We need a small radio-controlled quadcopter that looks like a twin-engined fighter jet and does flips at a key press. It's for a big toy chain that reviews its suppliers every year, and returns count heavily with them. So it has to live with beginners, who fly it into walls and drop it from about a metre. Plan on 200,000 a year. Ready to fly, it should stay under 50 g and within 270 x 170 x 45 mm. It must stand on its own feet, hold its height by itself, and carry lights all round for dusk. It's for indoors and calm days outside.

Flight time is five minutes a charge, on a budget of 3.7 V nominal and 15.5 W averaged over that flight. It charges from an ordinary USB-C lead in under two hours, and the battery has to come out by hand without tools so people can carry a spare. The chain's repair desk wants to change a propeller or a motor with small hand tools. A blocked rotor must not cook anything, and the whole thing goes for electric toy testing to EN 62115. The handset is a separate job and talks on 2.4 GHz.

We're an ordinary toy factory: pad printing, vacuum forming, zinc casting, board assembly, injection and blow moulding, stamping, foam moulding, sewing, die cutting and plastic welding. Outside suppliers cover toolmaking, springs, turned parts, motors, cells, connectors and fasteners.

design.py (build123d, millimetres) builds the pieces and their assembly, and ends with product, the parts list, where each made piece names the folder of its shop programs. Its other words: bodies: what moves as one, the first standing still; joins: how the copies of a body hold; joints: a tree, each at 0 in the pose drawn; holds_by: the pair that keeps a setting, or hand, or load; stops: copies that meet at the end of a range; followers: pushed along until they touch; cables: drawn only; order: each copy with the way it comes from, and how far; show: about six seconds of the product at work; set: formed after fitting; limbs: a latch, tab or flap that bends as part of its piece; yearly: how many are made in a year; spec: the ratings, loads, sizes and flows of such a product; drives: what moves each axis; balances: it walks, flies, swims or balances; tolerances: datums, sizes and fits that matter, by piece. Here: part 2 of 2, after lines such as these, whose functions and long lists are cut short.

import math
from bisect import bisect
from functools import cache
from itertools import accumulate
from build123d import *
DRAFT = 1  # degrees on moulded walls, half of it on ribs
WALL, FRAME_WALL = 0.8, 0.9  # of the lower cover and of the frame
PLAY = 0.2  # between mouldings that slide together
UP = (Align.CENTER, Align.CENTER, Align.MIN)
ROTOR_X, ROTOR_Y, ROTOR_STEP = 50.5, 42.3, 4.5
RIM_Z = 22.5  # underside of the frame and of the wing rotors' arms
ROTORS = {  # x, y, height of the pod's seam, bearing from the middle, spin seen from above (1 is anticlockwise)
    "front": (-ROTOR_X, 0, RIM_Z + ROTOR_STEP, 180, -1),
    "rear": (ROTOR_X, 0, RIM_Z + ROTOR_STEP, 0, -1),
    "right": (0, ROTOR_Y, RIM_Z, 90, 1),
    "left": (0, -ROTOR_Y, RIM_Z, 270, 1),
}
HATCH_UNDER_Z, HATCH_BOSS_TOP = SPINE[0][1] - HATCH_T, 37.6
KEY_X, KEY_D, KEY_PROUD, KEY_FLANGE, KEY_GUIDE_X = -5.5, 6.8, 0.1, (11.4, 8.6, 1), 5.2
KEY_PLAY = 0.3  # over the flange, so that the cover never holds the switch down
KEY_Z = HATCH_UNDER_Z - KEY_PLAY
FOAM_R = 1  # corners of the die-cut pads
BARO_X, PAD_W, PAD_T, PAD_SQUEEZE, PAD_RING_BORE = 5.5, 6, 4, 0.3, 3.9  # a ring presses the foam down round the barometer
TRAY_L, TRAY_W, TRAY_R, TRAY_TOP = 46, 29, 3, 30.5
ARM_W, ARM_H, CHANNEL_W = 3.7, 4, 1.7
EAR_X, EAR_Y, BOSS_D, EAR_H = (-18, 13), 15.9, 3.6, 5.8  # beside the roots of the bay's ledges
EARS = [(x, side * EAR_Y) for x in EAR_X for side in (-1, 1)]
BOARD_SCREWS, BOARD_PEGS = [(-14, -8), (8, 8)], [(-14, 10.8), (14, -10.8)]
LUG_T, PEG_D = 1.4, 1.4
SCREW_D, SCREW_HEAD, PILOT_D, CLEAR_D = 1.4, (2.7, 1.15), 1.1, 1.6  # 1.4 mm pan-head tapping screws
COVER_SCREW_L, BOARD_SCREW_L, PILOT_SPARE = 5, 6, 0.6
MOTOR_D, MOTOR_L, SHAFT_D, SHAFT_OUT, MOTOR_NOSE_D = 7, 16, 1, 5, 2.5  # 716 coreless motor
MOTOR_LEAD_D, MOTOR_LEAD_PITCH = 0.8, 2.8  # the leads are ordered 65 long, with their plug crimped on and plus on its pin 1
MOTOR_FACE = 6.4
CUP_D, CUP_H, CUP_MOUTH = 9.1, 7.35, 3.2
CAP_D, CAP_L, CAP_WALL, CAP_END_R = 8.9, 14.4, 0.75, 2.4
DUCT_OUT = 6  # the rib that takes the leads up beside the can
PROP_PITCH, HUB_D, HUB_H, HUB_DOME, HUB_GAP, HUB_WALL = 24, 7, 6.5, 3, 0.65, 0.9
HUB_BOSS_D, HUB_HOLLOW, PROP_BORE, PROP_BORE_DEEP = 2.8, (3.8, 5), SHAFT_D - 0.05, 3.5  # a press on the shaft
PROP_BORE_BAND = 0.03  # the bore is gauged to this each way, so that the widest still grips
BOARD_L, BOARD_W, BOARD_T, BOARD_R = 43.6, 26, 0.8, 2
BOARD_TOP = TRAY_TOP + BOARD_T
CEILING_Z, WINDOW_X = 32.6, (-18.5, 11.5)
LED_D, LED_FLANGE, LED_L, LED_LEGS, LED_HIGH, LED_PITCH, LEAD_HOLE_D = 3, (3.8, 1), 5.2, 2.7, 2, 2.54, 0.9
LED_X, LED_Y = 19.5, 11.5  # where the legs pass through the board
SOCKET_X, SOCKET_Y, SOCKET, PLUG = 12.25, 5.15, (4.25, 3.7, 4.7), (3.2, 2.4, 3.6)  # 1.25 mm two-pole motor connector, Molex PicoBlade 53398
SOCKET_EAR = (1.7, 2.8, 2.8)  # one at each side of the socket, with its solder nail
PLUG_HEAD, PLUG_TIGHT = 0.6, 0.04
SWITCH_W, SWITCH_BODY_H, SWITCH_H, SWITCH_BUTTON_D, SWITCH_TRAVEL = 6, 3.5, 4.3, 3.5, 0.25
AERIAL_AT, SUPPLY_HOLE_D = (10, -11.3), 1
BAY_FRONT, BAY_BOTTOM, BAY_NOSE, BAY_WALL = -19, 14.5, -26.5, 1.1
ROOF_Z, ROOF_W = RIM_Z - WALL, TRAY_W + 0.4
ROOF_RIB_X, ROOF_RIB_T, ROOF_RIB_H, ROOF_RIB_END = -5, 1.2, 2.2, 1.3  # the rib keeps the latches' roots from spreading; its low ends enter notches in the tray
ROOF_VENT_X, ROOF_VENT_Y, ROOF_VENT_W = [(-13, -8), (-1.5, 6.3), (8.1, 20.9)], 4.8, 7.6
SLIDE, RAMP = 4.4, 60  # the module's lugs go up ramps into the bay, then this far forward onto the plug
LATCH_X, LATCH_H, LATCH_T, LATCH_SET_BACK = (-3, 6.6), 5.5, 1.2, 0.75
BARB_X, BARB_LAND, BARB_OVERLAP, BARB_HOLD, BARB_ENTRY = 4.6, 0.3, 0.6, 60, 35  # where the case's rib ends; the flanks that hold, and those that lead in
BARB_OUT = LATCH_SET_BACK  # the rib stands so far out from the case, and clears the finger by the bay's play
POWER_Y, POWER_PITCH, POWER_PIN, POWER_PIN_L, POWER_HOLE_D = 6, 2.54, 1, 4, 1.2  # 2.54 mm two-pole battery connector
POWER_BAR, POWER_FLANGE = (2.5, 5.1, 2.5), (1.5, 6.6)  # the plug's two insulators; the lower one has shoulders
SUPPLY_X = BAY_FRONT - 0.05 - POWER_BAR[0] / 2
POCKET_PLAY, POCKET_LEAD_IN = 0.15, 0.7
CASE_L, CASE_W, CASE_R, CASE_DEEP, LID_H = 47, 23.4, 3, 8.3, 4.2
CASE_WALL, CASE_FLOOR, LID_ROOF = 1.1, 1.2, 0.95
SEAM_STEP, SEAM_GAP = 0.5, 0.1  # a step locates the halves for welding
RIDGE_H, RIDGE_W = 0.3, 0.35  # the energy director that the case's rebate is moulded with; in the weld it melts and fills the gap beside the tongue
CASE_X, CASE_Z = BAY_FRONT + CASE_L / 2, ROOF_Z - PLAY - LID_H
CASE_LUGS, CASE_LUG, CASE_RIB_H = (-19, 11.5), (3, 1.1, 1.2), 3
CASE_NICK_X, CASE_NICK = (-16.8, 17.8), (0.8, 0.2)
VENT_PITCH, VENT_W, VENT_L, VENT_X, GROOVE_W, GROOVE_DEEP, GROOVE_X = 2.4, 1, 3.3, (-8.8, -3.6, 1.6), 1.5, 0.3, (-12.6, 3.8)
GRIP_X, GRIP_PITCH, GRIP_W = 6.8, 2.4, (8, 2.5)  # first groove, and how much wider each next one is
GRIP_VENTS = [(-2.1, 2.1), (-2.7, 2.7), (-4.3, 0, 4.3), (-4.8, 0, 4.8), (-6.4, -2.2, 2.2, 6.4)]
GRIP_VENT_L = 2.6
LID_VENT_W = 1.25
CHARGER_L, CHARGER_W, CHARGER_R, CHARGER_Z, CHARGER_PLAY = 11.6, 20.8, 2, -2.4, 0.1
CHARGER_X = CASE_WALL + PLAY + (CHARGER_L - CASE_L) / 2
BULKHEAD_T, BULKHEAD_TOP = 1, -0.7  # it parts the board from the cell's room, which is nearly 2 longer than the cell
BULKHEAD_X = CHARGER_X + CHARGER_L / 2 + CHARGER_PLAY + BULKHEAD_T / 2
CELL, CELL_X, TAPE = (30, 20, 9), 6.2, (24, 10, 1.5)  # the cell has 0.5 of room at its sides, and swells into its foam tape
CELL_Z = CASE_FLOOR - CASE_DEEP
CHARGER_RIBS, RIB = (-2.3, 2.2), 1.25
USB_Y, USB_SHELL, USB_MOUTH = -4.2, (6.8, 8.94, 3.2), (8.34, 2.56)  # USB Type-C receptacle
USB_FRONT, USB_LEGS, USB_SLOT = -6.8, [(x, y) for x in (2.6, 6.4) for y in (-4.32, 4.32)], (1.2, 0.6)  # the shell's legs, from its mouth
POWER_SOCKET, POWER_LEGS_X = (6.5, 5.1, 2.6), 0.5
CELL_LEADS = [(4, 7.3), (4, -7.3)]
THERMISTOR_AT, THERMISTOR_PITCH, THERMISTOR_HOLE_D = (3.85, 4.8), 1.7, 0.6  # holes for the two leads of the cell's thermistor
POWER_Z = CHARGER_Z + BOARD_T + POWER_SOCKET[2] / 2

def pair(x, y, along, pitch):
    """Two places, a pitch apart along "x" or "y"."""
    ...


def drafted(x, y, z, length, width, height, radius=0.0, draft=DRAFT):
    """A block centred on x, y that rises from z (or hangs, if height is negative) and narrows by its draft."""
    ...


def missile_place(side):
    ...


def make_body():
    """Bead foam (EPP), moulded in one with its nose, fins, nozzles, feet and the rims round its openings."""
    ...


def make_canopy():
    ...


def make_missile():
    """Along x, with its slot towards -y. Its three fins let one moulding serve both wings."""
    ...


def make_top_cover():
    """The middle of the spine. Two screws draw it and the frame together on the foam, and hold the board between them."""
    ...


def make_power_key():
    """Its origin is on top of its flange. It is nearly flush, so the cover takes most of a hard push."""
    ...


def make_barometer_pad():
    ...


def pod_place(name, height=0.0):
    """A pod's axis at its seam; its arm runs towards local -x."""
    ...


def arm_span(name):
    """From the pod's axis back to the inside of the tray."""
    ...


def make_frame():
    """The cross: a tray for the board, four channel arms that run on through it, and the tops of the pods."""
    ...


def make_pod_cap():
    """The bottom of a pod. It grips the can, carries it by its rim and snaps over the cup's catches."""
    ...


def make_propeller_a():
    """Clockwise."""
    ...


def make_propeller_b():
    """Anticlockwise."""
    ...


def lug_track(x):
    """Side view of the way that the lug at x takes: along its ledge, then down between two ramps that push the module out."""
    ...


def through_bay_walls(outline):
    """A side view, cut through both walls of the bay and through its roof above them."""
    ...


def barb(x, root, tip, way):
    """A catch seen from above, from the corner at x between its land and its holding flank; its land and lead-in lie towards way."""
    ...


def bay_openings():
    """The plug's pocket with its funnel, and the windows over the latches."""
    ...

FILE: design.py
def make_lower_cover():
    """It closes the tray and forms the battery bay."""
    inner, deep, floor = CASE_W / 2 + PLAY, ROOF_Z - BAY_BOTTOM, BAY_BOTTOM + WALL
    face, tip = inner + LATCH_SET_BACK, CASE_W / 2 + BARB_OUT - BARB_OVERLAP
    bump = barb(BARB_X + BARB_OVERLAP / math.tan(math.radians(BARB_HOLD)) + 0.02, face, tip, 1)
    front_track, rear_track = (lug_track(x) for x in CASE_LUGS)
    root = front_track[3][0] + 2.5
    walls = [(BAY_FRONT - WALL - 0.5, root + 0.5, BAY_WALL), (root, LATCH_X[0], LATCH_SET_BACK + LATCH_T + 0.05), (rear_track[0][0] - 2.5, rear_track[3][0], BAY_WALL)]  # from, to, thickness
    with BuildPart() as cover:
        with BuildSketch(Plane.XY.offset(ROOF_Z)):
            RectangleRounded(TRAY_L, ROOF_W, TRAY_R)
            with Locations(*((x, 0) for x in EAR_X)):
                RectangleRounded(BOSS_D, 2 * EAR_Y + BOSS_D, BOSS_D / 2 - 0.2)
            with Locations(*EARS):
                Circle(CLEAR_D / 2, mode=Mode.SUBTRACT)
            for x0, x1 in ROOF_VENT_X:
                with Locations(*pair((x0 + x1) / 2, 0, "y", 2 * ROOF_VENT_Y)):
                    RectangleRounded(x1 - x0, ROOF_VENT_W, 1.5, mode=Mode.SUBTRACT)
            with Locations((BAY_FRONT + POWER_PIN_L / 2 + 0.6, -ROOF_VENT_Y)):
                RectangleRounded(POWER_PIN_L, ROOF_VENT_W, 1.5, mode=Mode.SUBTRACT)
            with Locations((BAY_FRONT + POWER_PIN_L / 2, POWER_Y)):  # the plug's pins pass here
                Rectangle(POWER_PIN_L + 1.4, POWER_BAR[1] + 2 * (POCKET_PLAY + POCKET_LEAD_IN) + 0.2, mode=Mode.SUBTRACT)
        extrude(amount=WALL)
        with BuildSketch(Plane.YZ.offset(ROOF_RIB_X)), Locations((0, RIM_Z)):
            shoulder = TRAY_W / 2 - FRAME_WALL - POCKET_PLAY
            end = [(ROOF_W / 2, 0), (ROOF_W / 2 - 0.05, ROOF_RIB_END), (shoulder, ROOF_RIB_END), (shoulder - 0.6, ROOF_RIB_H)]
            Polygon(*((side * y, z) for side in (-1, 1) for y, z in end[::side]), align=None)
        extrude(amount=ROOF_RIB_T / 2, both=True)
        add(drafted((BAY_NOSE + BAY_FRONT) / 2, 0, ROOF_Z, BAY_FRONT - BAY_NOSE, 2 * (inner + BAY_WALL), -deep, 1.2))
        for side in (-1, 1):
            add([drafted((x0 + x1) / 2, side * (inner + thick / 2), ROOF_Z, x1 - x0, thick, -deep, draft=DRAFT / 2) for x0, x1, thick in walls])
            with BuildSketch(Plane.XY.offset(BAY_BOTTOM + LATCH_H)):  # the latch: a finger with a barb that closes behind the module's rib
                finger = [(LATCH_X[0] - 1, face), *bump, (LATCH_X[1], face), (LATCH_X[1], face + LATCH_T), (LATCH_X[0] - 1, face + LATCH_T)]
                Polygon(*((x, side * y) for x, y in finger), align=None)
            extrude(amount=LATCH_H, dir=(0, 0, -1), taper=DRAFT / 2)
        add([bay_openings(), through_bay_walls(front_track), through_bay_walls([*rear_track[:4], (rear_track[3][0] + 0.2, RIM_Z)])], mode=Mode.SUBTRACT)
        back = SUPPLY_X - POWER_BAR[0] / 2 - POCKET_PLAY
        with BuildSketch(Plane.XZ.offset(-POWER_Y)):  # a rib backs the plug, and its slope leads the plug in
            Polygon((BAY_NOSE + 0.5, floor - 0.2), (back, floor - 0.2), (back - 0.05, floor + 3), (back - 2 * POCKET_LEAD_IN, floor + 5), (BAY_NOSE + 0.5, floor + 5), align=None)
        extrude(amount=WALL / 2, both=True)
    return cover.part


def case_ports():
    """The mouths of the USB-C receptacle and the power socket, half in each shell."""
    with BuildPart() as ports:
        with BuildSketch(Plane.YZ.offset(-CASE_L / 2 - 0.5)):
            with Locations((USB_Y, 0)):
                SlotOverall(USB_SHELL[1] + PLAY, USB_SHELL[2] + PLAY)
            with Locations((POWER_Y, POWER_Z)):
                Rectangle(POWER_SOCKET[1] + PLAY, POWER_SOCKET[2] + PLAY)
        extrude(amount=CASE_WALL + 1.2)
    return ports.part


def case_room(height, draft=DRAFT):
    return drafted(0, 0, 0, CASE_L - 2 * CASE_WALL, CASE_W - 2 * CASE_WALL, height, CASE_R - CASE_WALL, draft)


def seam_step(gap=0.0):
    """The case's rebate as it is moulded, or less a gap the lid's tongue, before it is hollowed."""
    inset = CASE_WALL - SEAM_STEP - SEAM_GAP / 2 + gap
    return drafted(0, 0, 0, CASE_L - 2 * inset, CASE_W - 2 * inset, -SEAM_STEP, CASE_R - inset)


def case_nicks(height):
    """The fine grooves that cross both sides near the ends."""
    width, deep = CASE_NICK
    with BuildPart() as nicks:
        with BuildSketch():
            for x in CASE_NICK_X:
                for side in (-1, 1):
                    Polygon((x - width, side * (CASE_W / 2 + deep)), (x, side * (CASE_W / 2 - deep)), (x + width, side * (CASE_W / 2 + deep)), align=None)
        extrude(amount=abs(height), dir=(0, 0, math.copysign(1, height)), taper=-DRAFT / 2)
    return nicks.part


def energy_director():
    """The sharp ridge in the case's rebate as it is moulded, under the middle of the lid's tongue."""
    middle = CASE_WALL - (SEAM_STEP - SEAM_GAP / 2) / 2
    with BuildPart() as ridge:
        for way, mode in ((1, Mode.ADD), (-1, Mode.SUBTRACT)):
            for rise, half in ((0, RIDGE_W / 2), (RIDGE_H, 0.02)):
                inset = middle - way * half
                with BuildSketch(Plane.XY.offset(rise - SEAM_STEP)):
                    RectangleRounded(CASE_L - 2 * inset, CASE_W - 2 * inset, CASE_R - inset)
            loft(mode=mode)
        add(case_ports(), mode=Mode.SUBTRACT)
    return ridge.part


def make_battery_case():
    """The slotted half, with the thumb grip, as it is after the weld."""
    with BuildPart() as case:
        add(drafted(0, 0, 0, CASE_L, CASE_W, -CASE_DEEP, CASE_R))
        fillet(case.edges().group_by(Axis.Z)[0], 0.9)
        add([case_room(CASE_FLOOR - CASE_DEEP), seam_step(SEAM_GAP), case_nicks(-CASE_DEEP)], mode=Mode.SUBTRACT)
        lanes = [(k - 3.5) * VENT_PITCH for k in range(8)]
        grips = [(GRIP_X + k * GRIP_PITCH, GRIP_W[0] + k * GRIP_W[1]) for k in range(len(GRIP_VENTS))]
        with BuildSketch(Plane.XY.offset(-CASE_DEEP)):
            for y in lanes:  # the outer grooves run on beside the grip
                end = max(GROOVE_X[1], GRIP_X + (2 * abs(y) - GRIP_W[0] - 2 * GROOVE_W - 2) * GRIP_PITCH / GRIP_W[1])
                with Locations(((GROOVE_X[0] + end) / 2, y)):
                    SlotOverall(end - GROOVE_X[0], GROOVE_W)
            for x, width in grips:
                with Locations((x, 0)):
                    SlotOverall(width, GROOVE_W, rotation=90)
        extrude(amount=GROOVE_DEEP, mode=Mode.SUBTRACT)
        with BuildSketch(Plane.XY.offset(-CASE_DEEP)):
            with Locations(*((x, y) for x in VENT_X for y in lanes)):
                Rectangle(VENT_L, VENT_W)
            with Locations(*((x, y) for (x, _), row in zip(grips, GRIP_VENTS) for y in row)):
                Rectangle(VENT_W, GRIP_VENT_L)
        extrude(amount=CASE_FLOOR, mode=Mode.SUBTRACT)
        floor = CASE_FLOOR - CASE_DEEP
        for side in (-1, 1):
            with BuildSketch():
                Polygon(*((x, side * y) for x, y in barb(BARB_X - CASE_X, CASE_W / 2 - 0.2, CASE_W / 2 + BARB_OUT, -1)), align=None)
            extrude(amount=CASE_RIB_H, dir=(0, 0, -1))
            for x in CHARGER_RIBS:
                add(drafted(CHARGER_X + x, side * (CHARGER_W / 2 - 0.1), floor, RIB, RIB, CHARGER_Z - floor))
        with BuildPart(mode=Mode.PRIVATE) as bulkhead:  # a flat, round-topped wall for the cell's end
            add(drafted(BULKHEAD_X, 0, floor, BULKHEAD_T + 0.04, CASE_W - CASE_WALL, BULKHEAD_TOP - floor, draft=DRAFT / 2))
            fillet(bulkhead.edges().group_by(Axis.Z)[-1].filter_by(Axis.Y), 0.35)
        add(bulkhead.part)
        add(case_ports(), mode=Mode.SUBTRACT)
    return case.part


def make_battery_lid():
    """The plain half, with the lugs that ride on the bay's ledges."""
    with BuildPart() as lid:
        add(drafted(0, 0, 0, CASE_L, CASE_W, LID_H, CASE_R))
        fillet(lid.edges().group_by(Axis.Z)[-1], 0.9)
        add(seam_step(SEAM_GAP))
        add([case_room(LID_H - LID_ROOF), case_room(-SEAM_STEP, -DRAFT), case_nicks(LID_H)], mode=Mode.SUBTRACT)
        roof = LID_H - LID_ROOF
        with BuildSketch(Plane.XY.offset(roof)):  # slots that cool the charger and the cell
            with Locations((CHARGER_X + 1.5, 0)), GridLocations(0, VENT_PITCH, 1, 7):
                Rectangle(CHARGER_L, LID_VENT_W)
            with GridLocations(0, 6 * VENT_PITCH, 1, 2), Locations((CELL_X, 0)), GridLocations(CELL[0] / 2 - 1, VENT_PITCH, 2, 2):
                Rectangle(CELL[0] / 2 - 2.5, LID_VENT_W)
            with Locations((CELL_X + (CELL[0] + TAPE[0]) / 4 + 0.2, 0)), GridLocations(0, VENT_PITCH, 1, 4):
                Rectangle((CELL[0] - TAPE[0]) / 2 - 0.4, LID_VENT_W)
        extrude(amount=LID_ROOF, mode=Mode.SUBTRACT)
        for side in (-1, 1):
            for x in CASE_LUGS:
                add(drafted(x, side * (CASE_W / 2 + CASE_LUG[1] / 2 - 0.2), 0, CASE_LUG[0], CASE_LUG[1] + 0.4, CASE_LUG[2]))
            for x in CHARGER_RIBS:  # they keep the charge board down, and stop short of it so that the weld does not shake it
                add(drafted(CHARGER_X + x, side * (CHARGER_W / 2 - 0.25), roof, RIB + 0.1, RIB + 0.5, -roof, draft=DRAFT / 2))
                add(drafted(CHARGER_X + x, side * (CHARGER_W / 2 - RIB / 2 + 0.05), 0, RIB, RIB, CHARGER_Z + BOARD_T + PLAY))
        add(case_ports(), mode=Mode.SUBTRACT)
    return lid.part


def make_cell_tape():
    with BuildPart() as tape:
        with BuildSketch():
            RectangleRounded(*TAPE[:2], FOAM_R)
        extrude(amount=TAPE[2])
    return tape.part


# ---------------------------------------------------------------- Boards
def make_flight_board():
    with BuildPart() as board:
        with BuildSketch():
            RectangleRounded(BOARD_L, BOARD_W, BOARD_R)
            with Locations(*BOARD_SCREWS, *BOARD_PEGS):
                Circle(CLEAR_D / 2, mode=Mode.SUBTRACT)
            for side in (-1, 1):
                with Locations(*pair(side * LED_X, 0, "y", LED_PITCH), *pair(0, side * LED_Y, "x", LED_PITCH)):
                    Circle(LEAD_HOLE_D / 2, mode=Mode.SUBTRACT)
            with Locations(*pair(SUPPLY_X, POWER_Y, "y", POWER_PITCH)):
                Circle(POWER_HOLE_D / 2, mode=Mode.SUBTRACT)
            with Locations(AERIAL_AT):
                Circle(SUPPLY_HOLE_D / 2, mode=Mode.SUBTRACT)
        extrude(amount=BOARD_T)
    return board.part


def make_charge_board():
    with BuildPart() as board:
        with BuildSketch():
            RectangleRounded(CHARGER_L, CHARGER_W, CHARGER_R)
            with Locations(*pair(*THERMISTOR_AT, "x", THERMISTOR_PITCH)):
                Circle(THERMISTOR_HOLE_D / 2, mode=Mode.SUBTRACT)
            with Locations(*pair(POWER_LEGS_X, POWER_Y, "y", POWER_PITCH), *CELL_LEADS):
                Circle(SUPPLY_HOLE_D / 2, mode=Mode.SUBTRACT)
            with Locations((USB_FRONT, USB_Y)), Locations(*USB_LEGS):
                SlotOverall(*USB_SLOT, mode=Mode.SUBTRACT)
        extrude(amount=BOARD_T)
    return board.part


def make_motor_can():
    with BuildPart() as can:
        with Locations((0, 0, -MOTOR_L)):
            Cylinder(MOTOR_D / 2, MOTOR_L, align=UP)
        fillet(can.edges().group_by(Axis.Z)[-1], 0.4)
        Cylinder(MOTOR_NOSE_D / 2, 0.5, align=UP)
        with Locations((0, 0, -MOTOR_L)):
            Cylinder(MOTOR_D / 2 - 0.5, 0.8, mode=Mode.SUBTRACT)  # the end cap lies inside the rim
        with Locations((0, 0, 0.5)):
            Hole(SHAFT_D / 2 + 0.03, MOTOR_L - 1.5)
    return can.part


def make_motor_shaft():
    with BuildPart() as shaft:
        with Locations((0, 0, 3 - MOTOR_L)):
            Cylinder(SHAFT_D / 2, SHAFT_OUT + MOTOR_L - 3, align=UP)
        chamfer(shaft.edges().group_by(Axis.Z)[-1], 0.1)
    return shaft.part


def make_motor_socket():
    """It stands on z = 0; a slot in one wall keys the plug."""
    with BuildPart() as socket:
        Box(*SOCKET, align=UP)
        with Locations((0, (SOCKET_EAR[1] - SOCKET[1]) / 2, 0)):
            Box(SOCKET[0] + 2 * SOCKET_EAR[0], *SOCKET_EAR[1:], align=UP)
        with Locations((0, 0, SOCKET[2] - PLUG[2])):
            Box(*PLUG, align=UP, mode=Mode.SUBTRACT)
        with Locations((0, SOCKET[1] / 2, SOCKET[2] - PLUG[2] + 1)):
            Box(1, 2, PLUG[2], align=UP, mode=Mode.SUBTRACT)
    return socket.part


def make_motor_plug():
    with BuildPart() as plug:
        Box(PLUG[0] + PLUG_TIGHT, *PLUG[1:], align=UP)
        chamfer(plug.edges().group_by(Axis.Z)[0], 0.3)
        with Locations((0, PLUG[1] / 2, 1.2)):
            Box(0.8, 1, PLUG[2] - 1.2, align=UP)
        with Locations((0, 0, PLUG[2])):
            Box(SOCKET[0], PLUG[1] + 0.8, PLUG_HEAD, align=UP)
    return plug.part


def make_led():
    """It shines along +x; its legs are bent down into the board, whose face is z = 0."""
    with BuildPart() as led:
        with BuildSketch(Plane.XY.offset(LED_HIGH)):
            Polygon((LED_LEGS, 0), (LED_LEGS + LED_L, 0), (LED_LEGS + LED_L, LED_D / 2), (LED_LEGS + LED_FLANGE[1], LED_D / 2), (LED_LEGS + LED_FLANGE[1], LED_FLANGE[0] / 2),
                    (LED_LEGS, LED_FLANGE[0] / 2), align=None)
            fillet(vertices().group_by(Axis.X)[-1].sort_by(Axis.Y)[-1], LED_D / 2 - 0.05)
        revolve(axis=Axis((0, 0, LED_HIGH), (1, 0, 0)))
        for _, y in pair(0, 0, "y", LED_PITCH):
            with BuildSketch(Plane.XZ.offset(y)):
                Polygon((-0.25, -BOARD_T - 0.5), (0.25, -BOARD_T - 0.5), (0.25, LED_HIGH - 0.25), (LED_LEGS + 0.2, LED_HIGH - 0.25), (LED_LEGS + 0.2, LED_HIGH + 0.25), (-0.25, LED_HIGH + 0.25), align=None)
            extrude(amount=0.25, both=True)
    return led.part


def make_switch_body():
    with BuildPart() as switch:
        Box(SWITCH_W, SWITCH_W, SWITCH_BODY_H, align=UP)
        with Locations((0, 0, SWITCH_BODY_H)):
            Hole(SWITCH_BUTTON_D / 2 + 0.1, 0.8 + SWITCH_TRAVEL)
        with Locations((0, -2.25, 0), (0, 2.25, 0)):
            Box(SWITCH_W + 3, 0.7, 0.3, align=UP)  # terminals
    return switch.part


def make_switch_button():
    with BuildPart() as button:
        with Locations((0, 0, SWITCH_BODY_H - 0.8)):
            Cylinder(SWITCH_BUTTON_D / 2, SWITCH_H - SWITCH_BODY_H + 0.8, align=UP)
        chamfer(button.edges().group_by(Axis.Z)[-1], 0.15)
    return button.part


def make_battery_plug():
    """A raised, angled header. It hangs from the board's underside, z = 0, and its pins point to +x."""
    length, width, high = POWER_BAR
    elbow = CASE_Z + POWER_Z - TRAY_TOP
    with BuildPart() as plug:
        with Locations((0, 0, elbow)):
            Box(*POWER_BAR)
        with Locations(((POWER_FLANGE[0] - length) / 2, 0, elbow)):
            Box(*POWER_FLANGE, high)
        with BuildSketch(Plane.XY.offset(elbow - high / 2)):
            RectangleRounded(length - 0.8, POWER_FLANGE[1] - 0.8, 0.1)
        extrude(amount=high, taper=-30, mode=Mode.INTERSECT)  # the lead-in
        with Locations((0, 0, -high / 2)):
            Box(*POWER_BAR)
        with BuildSketch(Plane.XY.offset(elbow)), Locations(*pair(0, 0, "y", POWER_PITCH)):
            Circle(POWER_PIN / 2)
        extrude(amount=BOARD_T + 0.6 - elbow)
        with BuildSketch(Plane.YZ.offset(length / 2)), Locations(*pair(0, elbow, "x", POWER_PITCH)):
            Circle(POWER_PIN / 2)
        extrude(amount=POWER_PIN_L)
        chamfer(plug.edges().group_by(Axis.X)[-1], 0.3)
    return plug.part


def make_battery_socket():
    """In the charge board's x; it stands on z = 0."""
    length, width, high = POWER_SOCKET
    mouth = -CASE_L / 2 - CHARGER_X
    with BuildPart() as socket:
        with Locations((mouth + length / 2, 0, 0)):
            Box(length, width, high, align=UP)
        for _, y in pair(0, 0, "y", POWER_PITCH):
            with BuildSketch(Plane.XZ.offset(y)):
                back = mouth + length
                Polygon((back, 1), (POWER_LEGS_X - 0.3, 1), (POWER_LEGS_X - 0.3, -BOARD_T - 0.6), (POWER_LEGS_X + 0.3, -BOARD_T - 0.6), (POWER_LEGS_X + 0.3, 1.6), (back, 1.6), align=None)
            extrude(amount=0.3, both=True)
        with BuildSketch(Plane.YZ.offset(mouth)), Locations(*pair(0, high / 2, "x", POWER_PITCH)):
            Circle(POWER_PIN / 2 + 0.03)
        extrude(amount=POWER_PIN_L + 0.5, mode=Mode.SUBTRACT)
        chamfer(socket.edges().filter_by(GeomType.CIRCLE).group_by(Axis.X)[0], 0.4)
    return socket.part


def make_usb_socket():
    """USB Type-C; its mouth is at x = 0 and it stands on z = 0."""
    length, width, high = USB_SHELL
    with BuildPart() as socket:
        with BuildSketch(Plane.YZ), Locations((0, high / 2)):
            SlotOverall(width, high)
        extrude(amount=length)
        with BuildSketch(Plane.YZ), Locations((0, high / 2)):
            SlotOverall(*USB_MOUTH)
        extrude(amount=length - 1.1, mode=Mode.SUBTRACT)
        with Locations((length / 2 + 0.6, 0, high / 2)):
            Box(length - 2.2, 6.69, 0.7)  # tongue
        with Locations(*((x, y, -BOARD_T - 0.2) for x, y in USB_LEGS)):
            Box(0.75, 0.26, BOARD_T + 0.2 + high / 2, align=UP)
    return socket.part


def make_cell():
    with BuildPart() as cell:
        Box(*CELL, align=UP)
        fillet(cell.edges().filter_by(Axis.X), 0.3 * CELL[2])
        fillet(cell.faces().sort_by(Axis.X)[-1].edges(), 0.8)
    return cell.part


def screw(length):
    head_d, head_h = SCREW_HEAD
    with BuildPart() as tapping:
        with BuildSketch(Plane.XZ):
            Polygon((0, -length), (0.15, -length), (SCREW_D / 2, 1.1 - length), (SCREW_D / 2, 0), (head_d / 2, 0), (head_d / 2, head_h), (0, head_h), align=None)
            fillet(vertices().group_by(Axis.Y)[-1].sort_by(Axis.X)[-1], 0.5)
        revolve(axis=Axis.Z)
        with BuildSketch(Plane.XY.offset(head_h)):
            Rectangle(1.5, 0.35)
            Rectangle(0.35, 1.5)
        extrude(amount=-0.6, mode=Mode.SUBTRACT)
    return tapping.part


def make_cover_screw():
    return screw(COVER_SCREW_L)


def make_board_screw():
    return screw(BOARD_SCREW_L)


# ---------------------------------------------------------------- Assembly
def socket_place(name, depth=0.0):
    """A motor's socket, hanging under the board towards its arm."""
    x, y, _, bearing, _ = ROTORS[name]
    return Location((x * SOCKET_X / ROTOR_X, y * SOCKET_Y / ROTOR_Y, TRAY_TOP - depth), (0, 0, bearing + 90)) * Rot(180, 0, 0)


def in_module(x=0.0, y=0.0, z=0.0):
    return Location((CASE_X + x, y, CASE_Z + z))


HUB_Z = CUP_H + HUB_GAP
BLADE_TURN = {"front": 82, "rear": 95, "right": 15, "left": -10}

if __name__ == "__main__":
    can_a, can_b, shaft_a, shaft_b = make_motor_can(), make_motor_can(), make_motor_shaft(), make_motor_shaft()
    cap, led, socket, plug = make_pod_cap(), make_led(), make_motor_socket(), make_motor_plug()
    missile, propeller_a, propeller_b, cover_screw, board_screw = make_missile(), make_propeller_a(), make_propeller_b(), make_cover_screw(), make_board_screw()
    assembly = Compound(children=[
        Location() * make_body(),  # Body-1
        Location() * make_canopy(),  # Canopy-1
        *[missile_place(side) * missile for side in (1, -1)],  # Missile
        Location() * make_top_cover(),  # Top cover-1
        Location((KEY_X, 0, KEY_Z)) * make_power_key(),  # Power key-1
        Location((BARO_X, 0, BOARD_TOP)) * make_barometer_pad(),  # Barometer pad-1
        Location() * make_frame(),  # Frame-1
        *[pod_place(name, MOTOR_FACE) * can_a for name in ("front", "rear")],  # Motor A
        *[pod_place(name, MOTOR_FACE) * can_b for name in ("right", "left")],  # Motor B
        *[pod_place(name, MOTOR_FACE) * shaft_a for name in ("front", "rear")],  # Motor shaft A
        *[pod_place(name, MOTOR_FACE) * shaft_b for name in ("right", "left")],  # Motor shaft B
        *[pod_place(name) * cap for name in ROTORS],  # Pod cap
        *[pod_place(name, HUB_Z) * Rot(0, 0, BLADE_TURN[name]) * propeller_a for name in ("front", "rear")],  # Propeller A
        *[pod_place(name, HUB_Z) * Rot(0, 0, BLADE_TURN[name]) * propeller_b for name in ("right", "left")],  # Propeller B
        Location((0, 0, TRAY_TOP)) * make_flight_board(),  # Flight board-1
        Location((KEY_X, 0, BOARD_TOP)) * make_switch_body(),  # Power switch-1
        Location((KEY_X, 0, BOARD_TOP)) * make_switch_button(),  # Switch button-1
        *[Location((side * LED_X, 0, BOARD_TOP), (0, 0, 90 - 90 * side)) * led for side in (-1, 1)],  # Blue LED
        *[Location((0, side * LED_Y, TRAY_TOP), (0, 0, 90 * side)) * Rot(180, 0, 0) * led for side in (1, -1)],  # Red LED
        *[socket_place(name) * socket for name in ROTORS],  # Motor socket
        *[socket_place(name, SOCKET[2] - PLUG[2]) * plug for name in ROTORS],  # Motor plug
        *[Location((x, y, TRAY_TOP - LUG_T), (180, 0, 0)) * board_screw for x, y in BOARD_SCREWS],  # Board screw
        Location() * make_lower_cover(),  # Lower cover-1
        Location((SUPPLY_X, POWER_Y, TRAY_TOP)) * make_battery_plug(),  # Battery plug-1
        *[Location((x, y, ROOF_Z), (180, 0, 0)) * cover_screw for x, y in EARS],  # Cover screw
        in_module() * make_battery_case(),  # Battery case-1
        in_module() * make_battery_lid(),  # Battery lid-1
        in_module(CELL_X, 0, LID_H - LID_ROOF - TAPE[2]) * make_cell_tape(),  # Cell tape-1
        in_module(CELL_X, 0, CELL_Z) * make_cell(),  # Cell-1
        in_module(CHARGER_X, 0, CHARGER_Z) * make_charge_board(),  # Charge board-1
        in_module(CHARGER_X, POWER_Y, CHARGER_Z + BOARD_T) * make_battery_socket(),  # Battery socket-1
        in_module(CHARGER_X + USB_FRONT, USB_Y, CHARGER_Z + BOARD_T) * make_usb_socket(),  # USB socket-1
    ])

# ---------------------------------------------------------------- Product
def motor_lead(name, side):
    """From the motor's end cap round the foot of the pod, up the duct, along the arm and up into its plug."""
    x, y, seam, _, _ = ROTORS[name]
    bend, end = 3.1 * MOTOR_LEAD_D, math.hypot(x, y) - (SOCKET_X if x else SOCKET_Y)
    duct_r, foot, run = DUCT_OUT - CAP_WALL - MOTOR_LEAD_D / 2 - 0.1, MOTOR_FACE - MOTOR_L - 0.7, ARM_H / 2
    mouth, lane = TRAY_TOP - SOCKET[2] - PLUG_HEAD / 2 - seam, MOTOR_LEAD_D / 2
    way = [(0, MOTOR_LEAD_PITCH / 2, MOTOR_FACE - MOTOR_L + 0.4, 0, -1), (duct_r - bend, lane, foot - bend, 1, 0), (duct_r, lane, foot, 0, 1), (duct_r, lane, run - bend, 0, 1),
           (duct_r + bend, lane, run, 1, 0), (arm_span(name) - (3 if x else 0.5), lane, run, 1, 0), (end - bend, lane, mouth - bend, 1, 0), (end, lane, mouth, 0, 1)]
    place, turn = pod_place(name), Rot(0, 0, ROTORS[name][3])
    return [["airframe", list((place * Pos(-r, side * across, z)).position), list((turn * Pos(-dr, 0, dz)).position)] for r, across, z, dr, dz in way]


def cell_lead(start_y, x, y):
    """From the cell's sealed end, over the bulkhead and down into its hole in the charge board."""
    return [["battery", [CASE_X + CELL_X - CELL[0] / 2, start_y, CASE_Z + CELL_Z + CELL[2] - 0.8], [-1, 0, 0]],
            ["battery", [CASE_X + CHARGER_X + x, y, CASE_Z + CHARGER_Z + BOARD_T], DOWN]]


def handed(piece, name):
    """The copy of a piece at a rotor: A is clockwise and B anticlockwise."""
    return f"{piece} {'A' if ROTORS[name][4] < 0 else 'B'}-{1 + list(ROTORS).index(name) % 2}"


def rotor(name):
    return [handed("Motor shaft", name), handed("Propeller", name)]


def copies(name, count):
    return [f"{name}-{k + 1}" for k in range(count)]


BLACK, DOWN, ABOVE = "#1b1b1d plastic", [0, 0, -1], [0, 0, 1]
MOTOR_RPM = 55000
MOTOR_A = f"coreless motor 7 x 16, shaft 1, 3.7 V, {MOTOR_RPM} rpm, clockwise, red plus and blue minus"
MOTOR_B = f"coreless motor 7 x 16, shaft 1, 3.7 V, {MOTOR_RPM} rpm, anticlockwise, white plus and black minus"
SWITCH = "tactile switch 6 x 6 x 4.3, surface mount, 1.6 N"
POWER_LEAD_D, FINE_LEAD_D = 0.9, 0.5
NUMBERED = [(name, k + 1) for k, name in enumerate(ROTORS)]
ON_BOARD = ["Power switch-1", "Battery plug-1", *copies("Blue LED", 2), *copies("Red LED", 2), *copies("Motor socket", 4)]
MODULE = ["Battery case-1", "Battery lid-1", "Cell tape-1", "Cell-1", "Charge board-1", "Battery socket-1", "USB socket-1"]
LATCH_Y = CASE_W / 2 + PLAY + LATCH_SET_BACK + LATCH_T / 2
MODULE_WAY = [[SLIDE - 0.05, 0, 0], [4 / math.tan(math.radians(RAMP)), 0, -4], [0, 0, -16]]

product = {
    "name": "Jet-shaped stunt quadcopter",
    "yearly": 200000,
    "pieces": {
        "Body": {"folder": "body", "material": "foam", "finish": "#e01420 foam"},
        "Canopy": {"folder": "canopy", "material": "ABS", "finish": "#dedcda plastic"},
        "Missile": {"folder": "missile", "material": "ABS", "finish": BLACK},
        "Top cover": {"folder": "top_cover", "material": "ABS", "finish": "#38383a plastic"},
        "Power key": {"folder": "power_key", "material": "ABS", "finish": "#38383a plastic"},
        "Barometer pad": {"folder": "barometer_pad", "material": "foam", "finish": "black foam"},  # open-cell polyurethane
        "Frame": {"folder": "frame", "material": "ABS", "finish": BLACK},
        "Pod cap": {"folder": "pod_cap", "material": "PP", "finish": BLACK},
        "Propeller A": {"folder": "propeller_a", "material": "PP", "finish": "#2c2c2e plastic"},
        "Propeller B": {"folder": "propeller_b", "material": "PP", "finish": "#2c2c2e plastic"},
        "Lower cover": {"folder": "lower_cover", "material": "PP", "finish": BLACK},
        "Battery case": {"folder": "battery_case", "material": "ABS", "finish": "#2c2c2e plastic", "set": True},
        "Battery lid": {"folder": "battery_lid", "material": "ABS", "finish": "#2c2c2e plastic"},
        "Cell tape": {"folder": "cell_tape", "material": "foam", "finish": "black foam"},  # double-sided foam tape
        "Flight board": {"folder": "flight_board", "material": "FR4", "finish": "green"},
        "Charge board": {"folder": "charge_board", "material": "FR4", "finish": "green"},
        "Motor A": {"bought": MOTOR_A, "material": "steel, nickel plated", "finish": "nickel", "grams": 2.5},
        "Motor B": {"bought": MOTOR_B, "material": "steel, nickel plated", "finish": "nickel", "grams": 2.5},
        "Motor shaft A": {"bought": MOTOR_A, "material": "stainless steel", "finish": "steel", "grams": 0.15},
        "Motor shaft B": {"bought": MOTOR_B, "material": "stainless steel", "finish": "steel", "grams": 0.15},
        "Motor socket": {"bought": "wire-to-board socket 1.25 mm, 2-pole, upright, keyed, 2 A", "material": "PA6", "finish": "white plastic", "grams": 0.07},
        "Motor plug": {"bought": "crimp plug 1.25 mm, 2-pole, keyed, 2 A", "material": "PA6", "finish": "white plastic", "grams": 0.04},
        "Power switch": {"bought": SWITCH, "material": "pa6", "finish": "black plastic", "grams": 0.25},
        "Switch button": {"bought": SWITCH, "material": "pom", "finish": "grey plastic", "grams": 0.025},
        "Blue LED": {"bought": "LED 3 mm, blue, 20 mA, formed legs", "material": "epoxy", "finish": "#3c9cff plastic", "grams": 0.1},
        "Red LED": {"bought": "LED 3 mm, red, 20 mA, formed legs", "material": "epoxy", "finish": "#ff4030 plastic", "grams": 0.1},
        "Battery plug": {"bought": "battery plug 2.54 mm, 2-pole, 1 mm pins, raised and angled, board mount, 10 A", "material": "brass in nylon", "finish": "black plastic", "grams": 0.35},
        "Battery socket": {"bought": "battery socket 2.54 mm, 2-pole, for 1 mm pins, angled, 10 A", "material": "brass in nylon", "finish": "black plastic", "grams": 0.2},
        "USB socket": {"bought": "USB-C receptacle, 6-pin, power only, 5 V 3 A", "material": "stainless steel", "finish": "steel", "grams": 0.5},
        "Cell": {"bought": "lithium polymer pouch cell 902030, 3.7 V, 450 mAh, 30C, leads, with 10k NTC thermistor", "material": "foil pouch, lithium polymer", "finish": "silver", "grams": 10.5},
        "Cover screw": {"bought": f"TAPPING {SCREW_D}x{COVER_SCREW_L}"},
        "Board screw": {"bought": f"TAPPING {SCREW_D}x{BOARD_SCREW_L}"},
    },
    "tolerances": {f"Propeller {hand}": {"features": [{"at": [0, 0, PROP_BORE_DEEP / 2], "d": PROP_BORE, "size": [-PROP_BORE_BAND, PROP_BORE_BAND]}]} for hand in "AB"},
    "bodies": {"airframe": ["Body-1"], **{f"{name} rotor": rotor(name) for name in ROTORS}, "key": ["Power key-1"], "button": ["Switch button-1"], "battery": MODULE},
    # The body is not glued to the frame: the board screws clamp it under the top cover, so the cross and its board come out from below.
    "joins": [
        ["Canopy-1", "Body-1", "glue"], ["Missile-1", "Body-1", "glue"], ["Missile-2", "Body-1", "glue"],  # contact cement on primed foam
        ["Barometer pad-1", "Top cover-1", "glue"],  # by its sticky face
        *[[handed("Motor", name), holder, "press"] for name, k in NUMBERED for holder in ("Frame-1", f"Pod cap-{k}")],
        *[[f"Pod cap-{k}", "Frame-1", "snap"] for _, k in NUMBERED],
        *[[*rotor(name), "press"] for name in ROTORS],
        *[[f"Motor plug-{k}", f"Motor socket-{k}", "press"] for _, k in NUMBERED],  # the plug's friction lock
        *[[part, "Flight board-1", "solder"] for part in ON_BOARD],
        ["Battery socket-1", "Charge board-1", "solder"], ["USB socket-1", "Charge board-1", "solder"],
        ["Cell tape-1", "Battery lid-1", "glue"], ["Cell-1", "Cell tape-1", "glue"],
        ["Battery lid-1", "Battery case-1", "weld"],  # ultrasonic; the lid's tongue melts the energy director in the case's rebate and sinks 0.3
    ],
    "joints": [
        *[{"name": f"{name} rotor", "type": "hinge", "on": "airframe", "moves": f"{name} rotor", "at": [x, y, z + HUB_Z], "axis": [0, 0, spin]} for name, (x, y, z, _, spin) in ROTORS.items()],
        {"name": "key", "type": "slide", "on": "airframe", "moves": "key", "at": [KEY_X, 0, KEY_Z], "axis": DOWN, "range": [-KEY_PLAY, SWITCH_TRAVEL]},
        {"name": "button", "type": "slide", "on": "airframe", "moves": "button", "at": [KEY_X, 0, BOARD_TOP + SWITCH_H], "axis": DOWN, "range": [0, SWITCH_TRAVEL]},
        {"name": "battery", "type": "slide", "on": "airframe", "moves": "battery", "at": [CASE_X, 0, CASE_Z], "axis": [1, 0, 0], "range": [0, SLIDE],
         "holds_by": ["Battery case-1", "right latch"]},
    ],
    "stops": [
        {"joint": "key", "at": -KEY_PLAY, "between": ["Power key-1", "Top cover-1"]}, {"joint": "button", "at": SWITCH_TRAVEL, "between": ["Switch button-1", "Power switch-1"]},
        {"joint": "battery", "at": 0, "between": ["Battery case-1", "Lower cover-1"]}, {"joint": "battery", "at": SLIDE, "between": ["Battery lid-1", "Lower cover-1"]},
    ],
    "limbs": [{"name": f"{hand} latch", "of": "Lower cover-1", "at": [LATCH_X[0] + 1, side * LATCH_Y, BAY_BOTTOM + LATCH_H / 2], "axis": [0, 0, side], "range": [0, 6],
               "box": [[LATCH_X[0] + 1, side * LATCH_Y - 1.5, BAY_BOTTOM - 0.1], [LATCH_X[1] + 0.1, side * LATCH_Y + 1.5, BAY_BOTTOM + LATCH_H + 0.1]]} for hand, side in (("right", 1), ("left", -1))],
    "followers": [{"joint": "button", "between": ["Switch button-1", "Power key-1"], "toward": -1},
                  *[{"joint": f"{hand} latch", "between": [f"{hand} latch", "Battery case-1"], "toward": -1} for hand in ("right", "left")]],
    # Direct drive; speed is that without load, and the winding has 0.67 ohm. At 3.7 V and 1.7 A a motor turns its propeller at 38,000 rpm with 1.05 mN m, for 24 g of thrust.
    # With the sag in cell, plug and switches the four lift 83 g on a full cell and 69 g at 3.7 V: 1.8 and 1.5 times the weight. Hover takes 26,500 rpm and 0.5 mN m.
    "drives": [{"joint": f"{name} rotor", "by": [handed("Motor", name), handed("Motor shaft", name)], "rated": 0.0007, "peak": 0.001, "speed": MOTOR_RPM * 6} for name in ROTORS],
    "balances": True,
    # Rails:  VBAT 3.0 to 4.2 V from the cell (13.5 A), through its protection switch, which opens at 10 A, and the 10 A socket and plug; 2.3 A in hover, 6 A at full.
    #         The switch is slow enough to pass the motors' run-up, which peaks at 11.5 A after a flip and at 14 A from rest.
    #         +2V8 from the flight board's regulator, 40 mA: controller, radio, inertial sensor and barometer.
    #         VBUS 5 V, 0.35 A from the USB-C socket to the charger, whose thermistor lies on the cell; the socket is covered while the module is in its bay.
    # Motors: front Q1, rear Q2, right Q3, left Q4, each a 5.7 A low-side MOSFET with a flyback diode, through a keyed 2 A plug and two AWG 30 leads, 1.7 A.
    #         Plus is on pin 1 of every plug; Motor A then turns clockwise and Motor B anticlockwise.
    #         A blocked motor takes 4.2 to 4.8 A. The controller sees that on the shunt R16 and stops; if it fails to, or a MOSFET is shorted, that motor's fuse (F1 to F4) trips.
    # Lights: Q5, 40 mA for all four. Sensors and power key are on the board; there are no brakes or encoders.
    # Stop:   on the power key, a blocked rotor, a crash or a lost signal the firmware stops the controller's outputs, and the gates' pull-downs hold the motors off;
    #         pulling the module cuts everything. The firmware is no part of this design
    "cables": [
        *[{"d": MOTOR_LEAD_D, "finish": f"{colour} pvc", "through": motor_lead(name, side)}
          for name in ROTORS for side, colour in zip((-1, 1), ("red", "blue") if ROTORS[name][4] < 0 else ("white", "black"))],
        *[{"d": POWER_LEAD_D, "finish": f"{colour} pvc", "through": cell_lead(y - math.copysign(1, y), x, y)} for (x, y), colour in zip(CELL_LEADS, ("red", "black"))],
        *[{"d": FINE_LEAD_D, "finish": "yellow pvc", "through": cell_lead(start, *at)} for start, at in zip((2.5, 4.2), pair(*THERMISTOR_AT, "x", THERMISTOR_PITCH))],
        {"d": FINE_LEAD_D, "finish": "white pvc", "through": [["airframe", [*AERIAL_AT, BOARD_TOP], ABOVE], ["airframe", [AERIAL_AT[0] - 4, AERIAL_AT[1] + 1, BOARD_TOP + 3.5], [-1, 0.3, 0]],
                                                              ["airframe", [-8, -6, HATCH_UNDER_Z - 0.6], [-1, 0.1, 0]], ["airframe", [WINDOW_X[0] + 1, -5, HATCH_UNDER_Z - 0.3], [-1, 0, 0]]]},  # aerial
    ],
    "order": [
        {"put": ["Body-1"]},
        {"put": ["Canopy-1"], "from": ABOVE, "travel": 12},
        {"put": ["Missile-1"], "from": [0, 1, 0], "travel": 10},
        {"put": ["Missile-2"], "from": [0, -1, 0], "travel": 10},
        {"group": "board", "steps": [
            {"put": ["Flight board-1"]},
            {"put": ["Power switch-1", "Switch button-1"], "from": ABOVE, "travel": 6},
            {"put": copies("Motor socket", 4), "from": DOWN, "travel": 6},
            {"put": copies("Blue LED", 2), "from": ABOVE, "travel": 6},
            {"put": copies("Red LED", 2), "from": DOWN, "travel": 6},
            {"put": ["Battery plug-1"], "from": DOWN, "travel": 6}]},
        {"group": "cross", "steps": [
            {"put": ["Frame-1"]},
            *[{"put": [handed("Motor", name), handed("Motor shaft", name)], "from": DOWN, "travel": 14} for name in ROTORS],
            {"put": copies("Pod cap", 4), "from": DOWN, "travel": 16},
            {"put": ["@board"], "from": ABOVE, "travel": 18},
            {"put": copies("Motor plug", 4), "from": DOWN, "travel": 10}]},  # each came in with its motor, on its leads
        {"put": ["@cross"], "from": DOWN, "travel": 40},
        {"put": ["Power key-1"], "from": ABOVE, "travel": 8},
        {"group": "hatch", "steps": [{"put": ["Top cover-1"]}, {"put": ["Barometer pad-1"], "from": DOWN, "travel": 8}]},
        {"put": ["@hatch"], "from": ABOVE, "travel": 14},
        {"put": copies("Board screw", 2), "from": DOWN, "travel": 16},
        {"put": ["Lower cover-1"], "from": DOWN, "travel": 18},  # its funnel finds the plug, then its rib finds the tray's notches
        {"put": copies("Cover screw", 4), "from": DOWN, "travel": 12},
        {"put": [*copies("Propeller A", 2), *copies("Propeller B", 2)], "from": ABOVE, "travel": 14},  # with the pod backed up from below
        {"group": "pack", "steps": [
            {"put": ["Charge board-1"]},
            {"put": ["USB socket-1", "Battery socket-1"], "from": ABOVE, "travel": 6},
            {"put": ["Cell-1"], "from": ABOVE, "travel": 10}]},  # its four leads are soldered through the board here, in the open, minus last
        {"group": "lid", "steps": [{"put": ["Battery lid-1"]}, {"put": ["Cell tape-1"], "from": DOWN, "travel": 8}]},
        {"group": "module", "steps": [{"put": ["Battery case-1"]}, {"put": ["@pack"], "from": ABOVE, "travel": 10}, {"put": ["@lid"], "from": ABOVE, "travel": 10}]},
        {"put": ["@module"], "path": MODULE_WAY},
    ],
    "show": [
        {"move": {"key": SWITCH_TRAVEL}, "seconds": 0.3},
        {"move": {"key": 0}, "light": True, "seconds": 0.3},
        {"move": {f"{name} rotor": 540 for name in ROTORS}, "seconds": 1.2},
        {"move": {f"{name} rotor": 2340 for name in ROTORS}, "seconds": 1.8, "steady": True},
        {"move": {"front rotor": 3240, "rear rotor": 3960, "right rotor": 3600, "left rotor": 3600}, "seconds": 1.3, "steady": True},
        {"move": {"front rotor": 4500, "rear rotor": 5220, "right rotor": 5220, "left rotor": 4500}, "seconds": 1.3, "steady": True},
    ],
    "spec": {"size": [240, 157, 44], "grams": 46, "volts": 3.7, "watts": 15.5, "run_hours": 0.083},
}
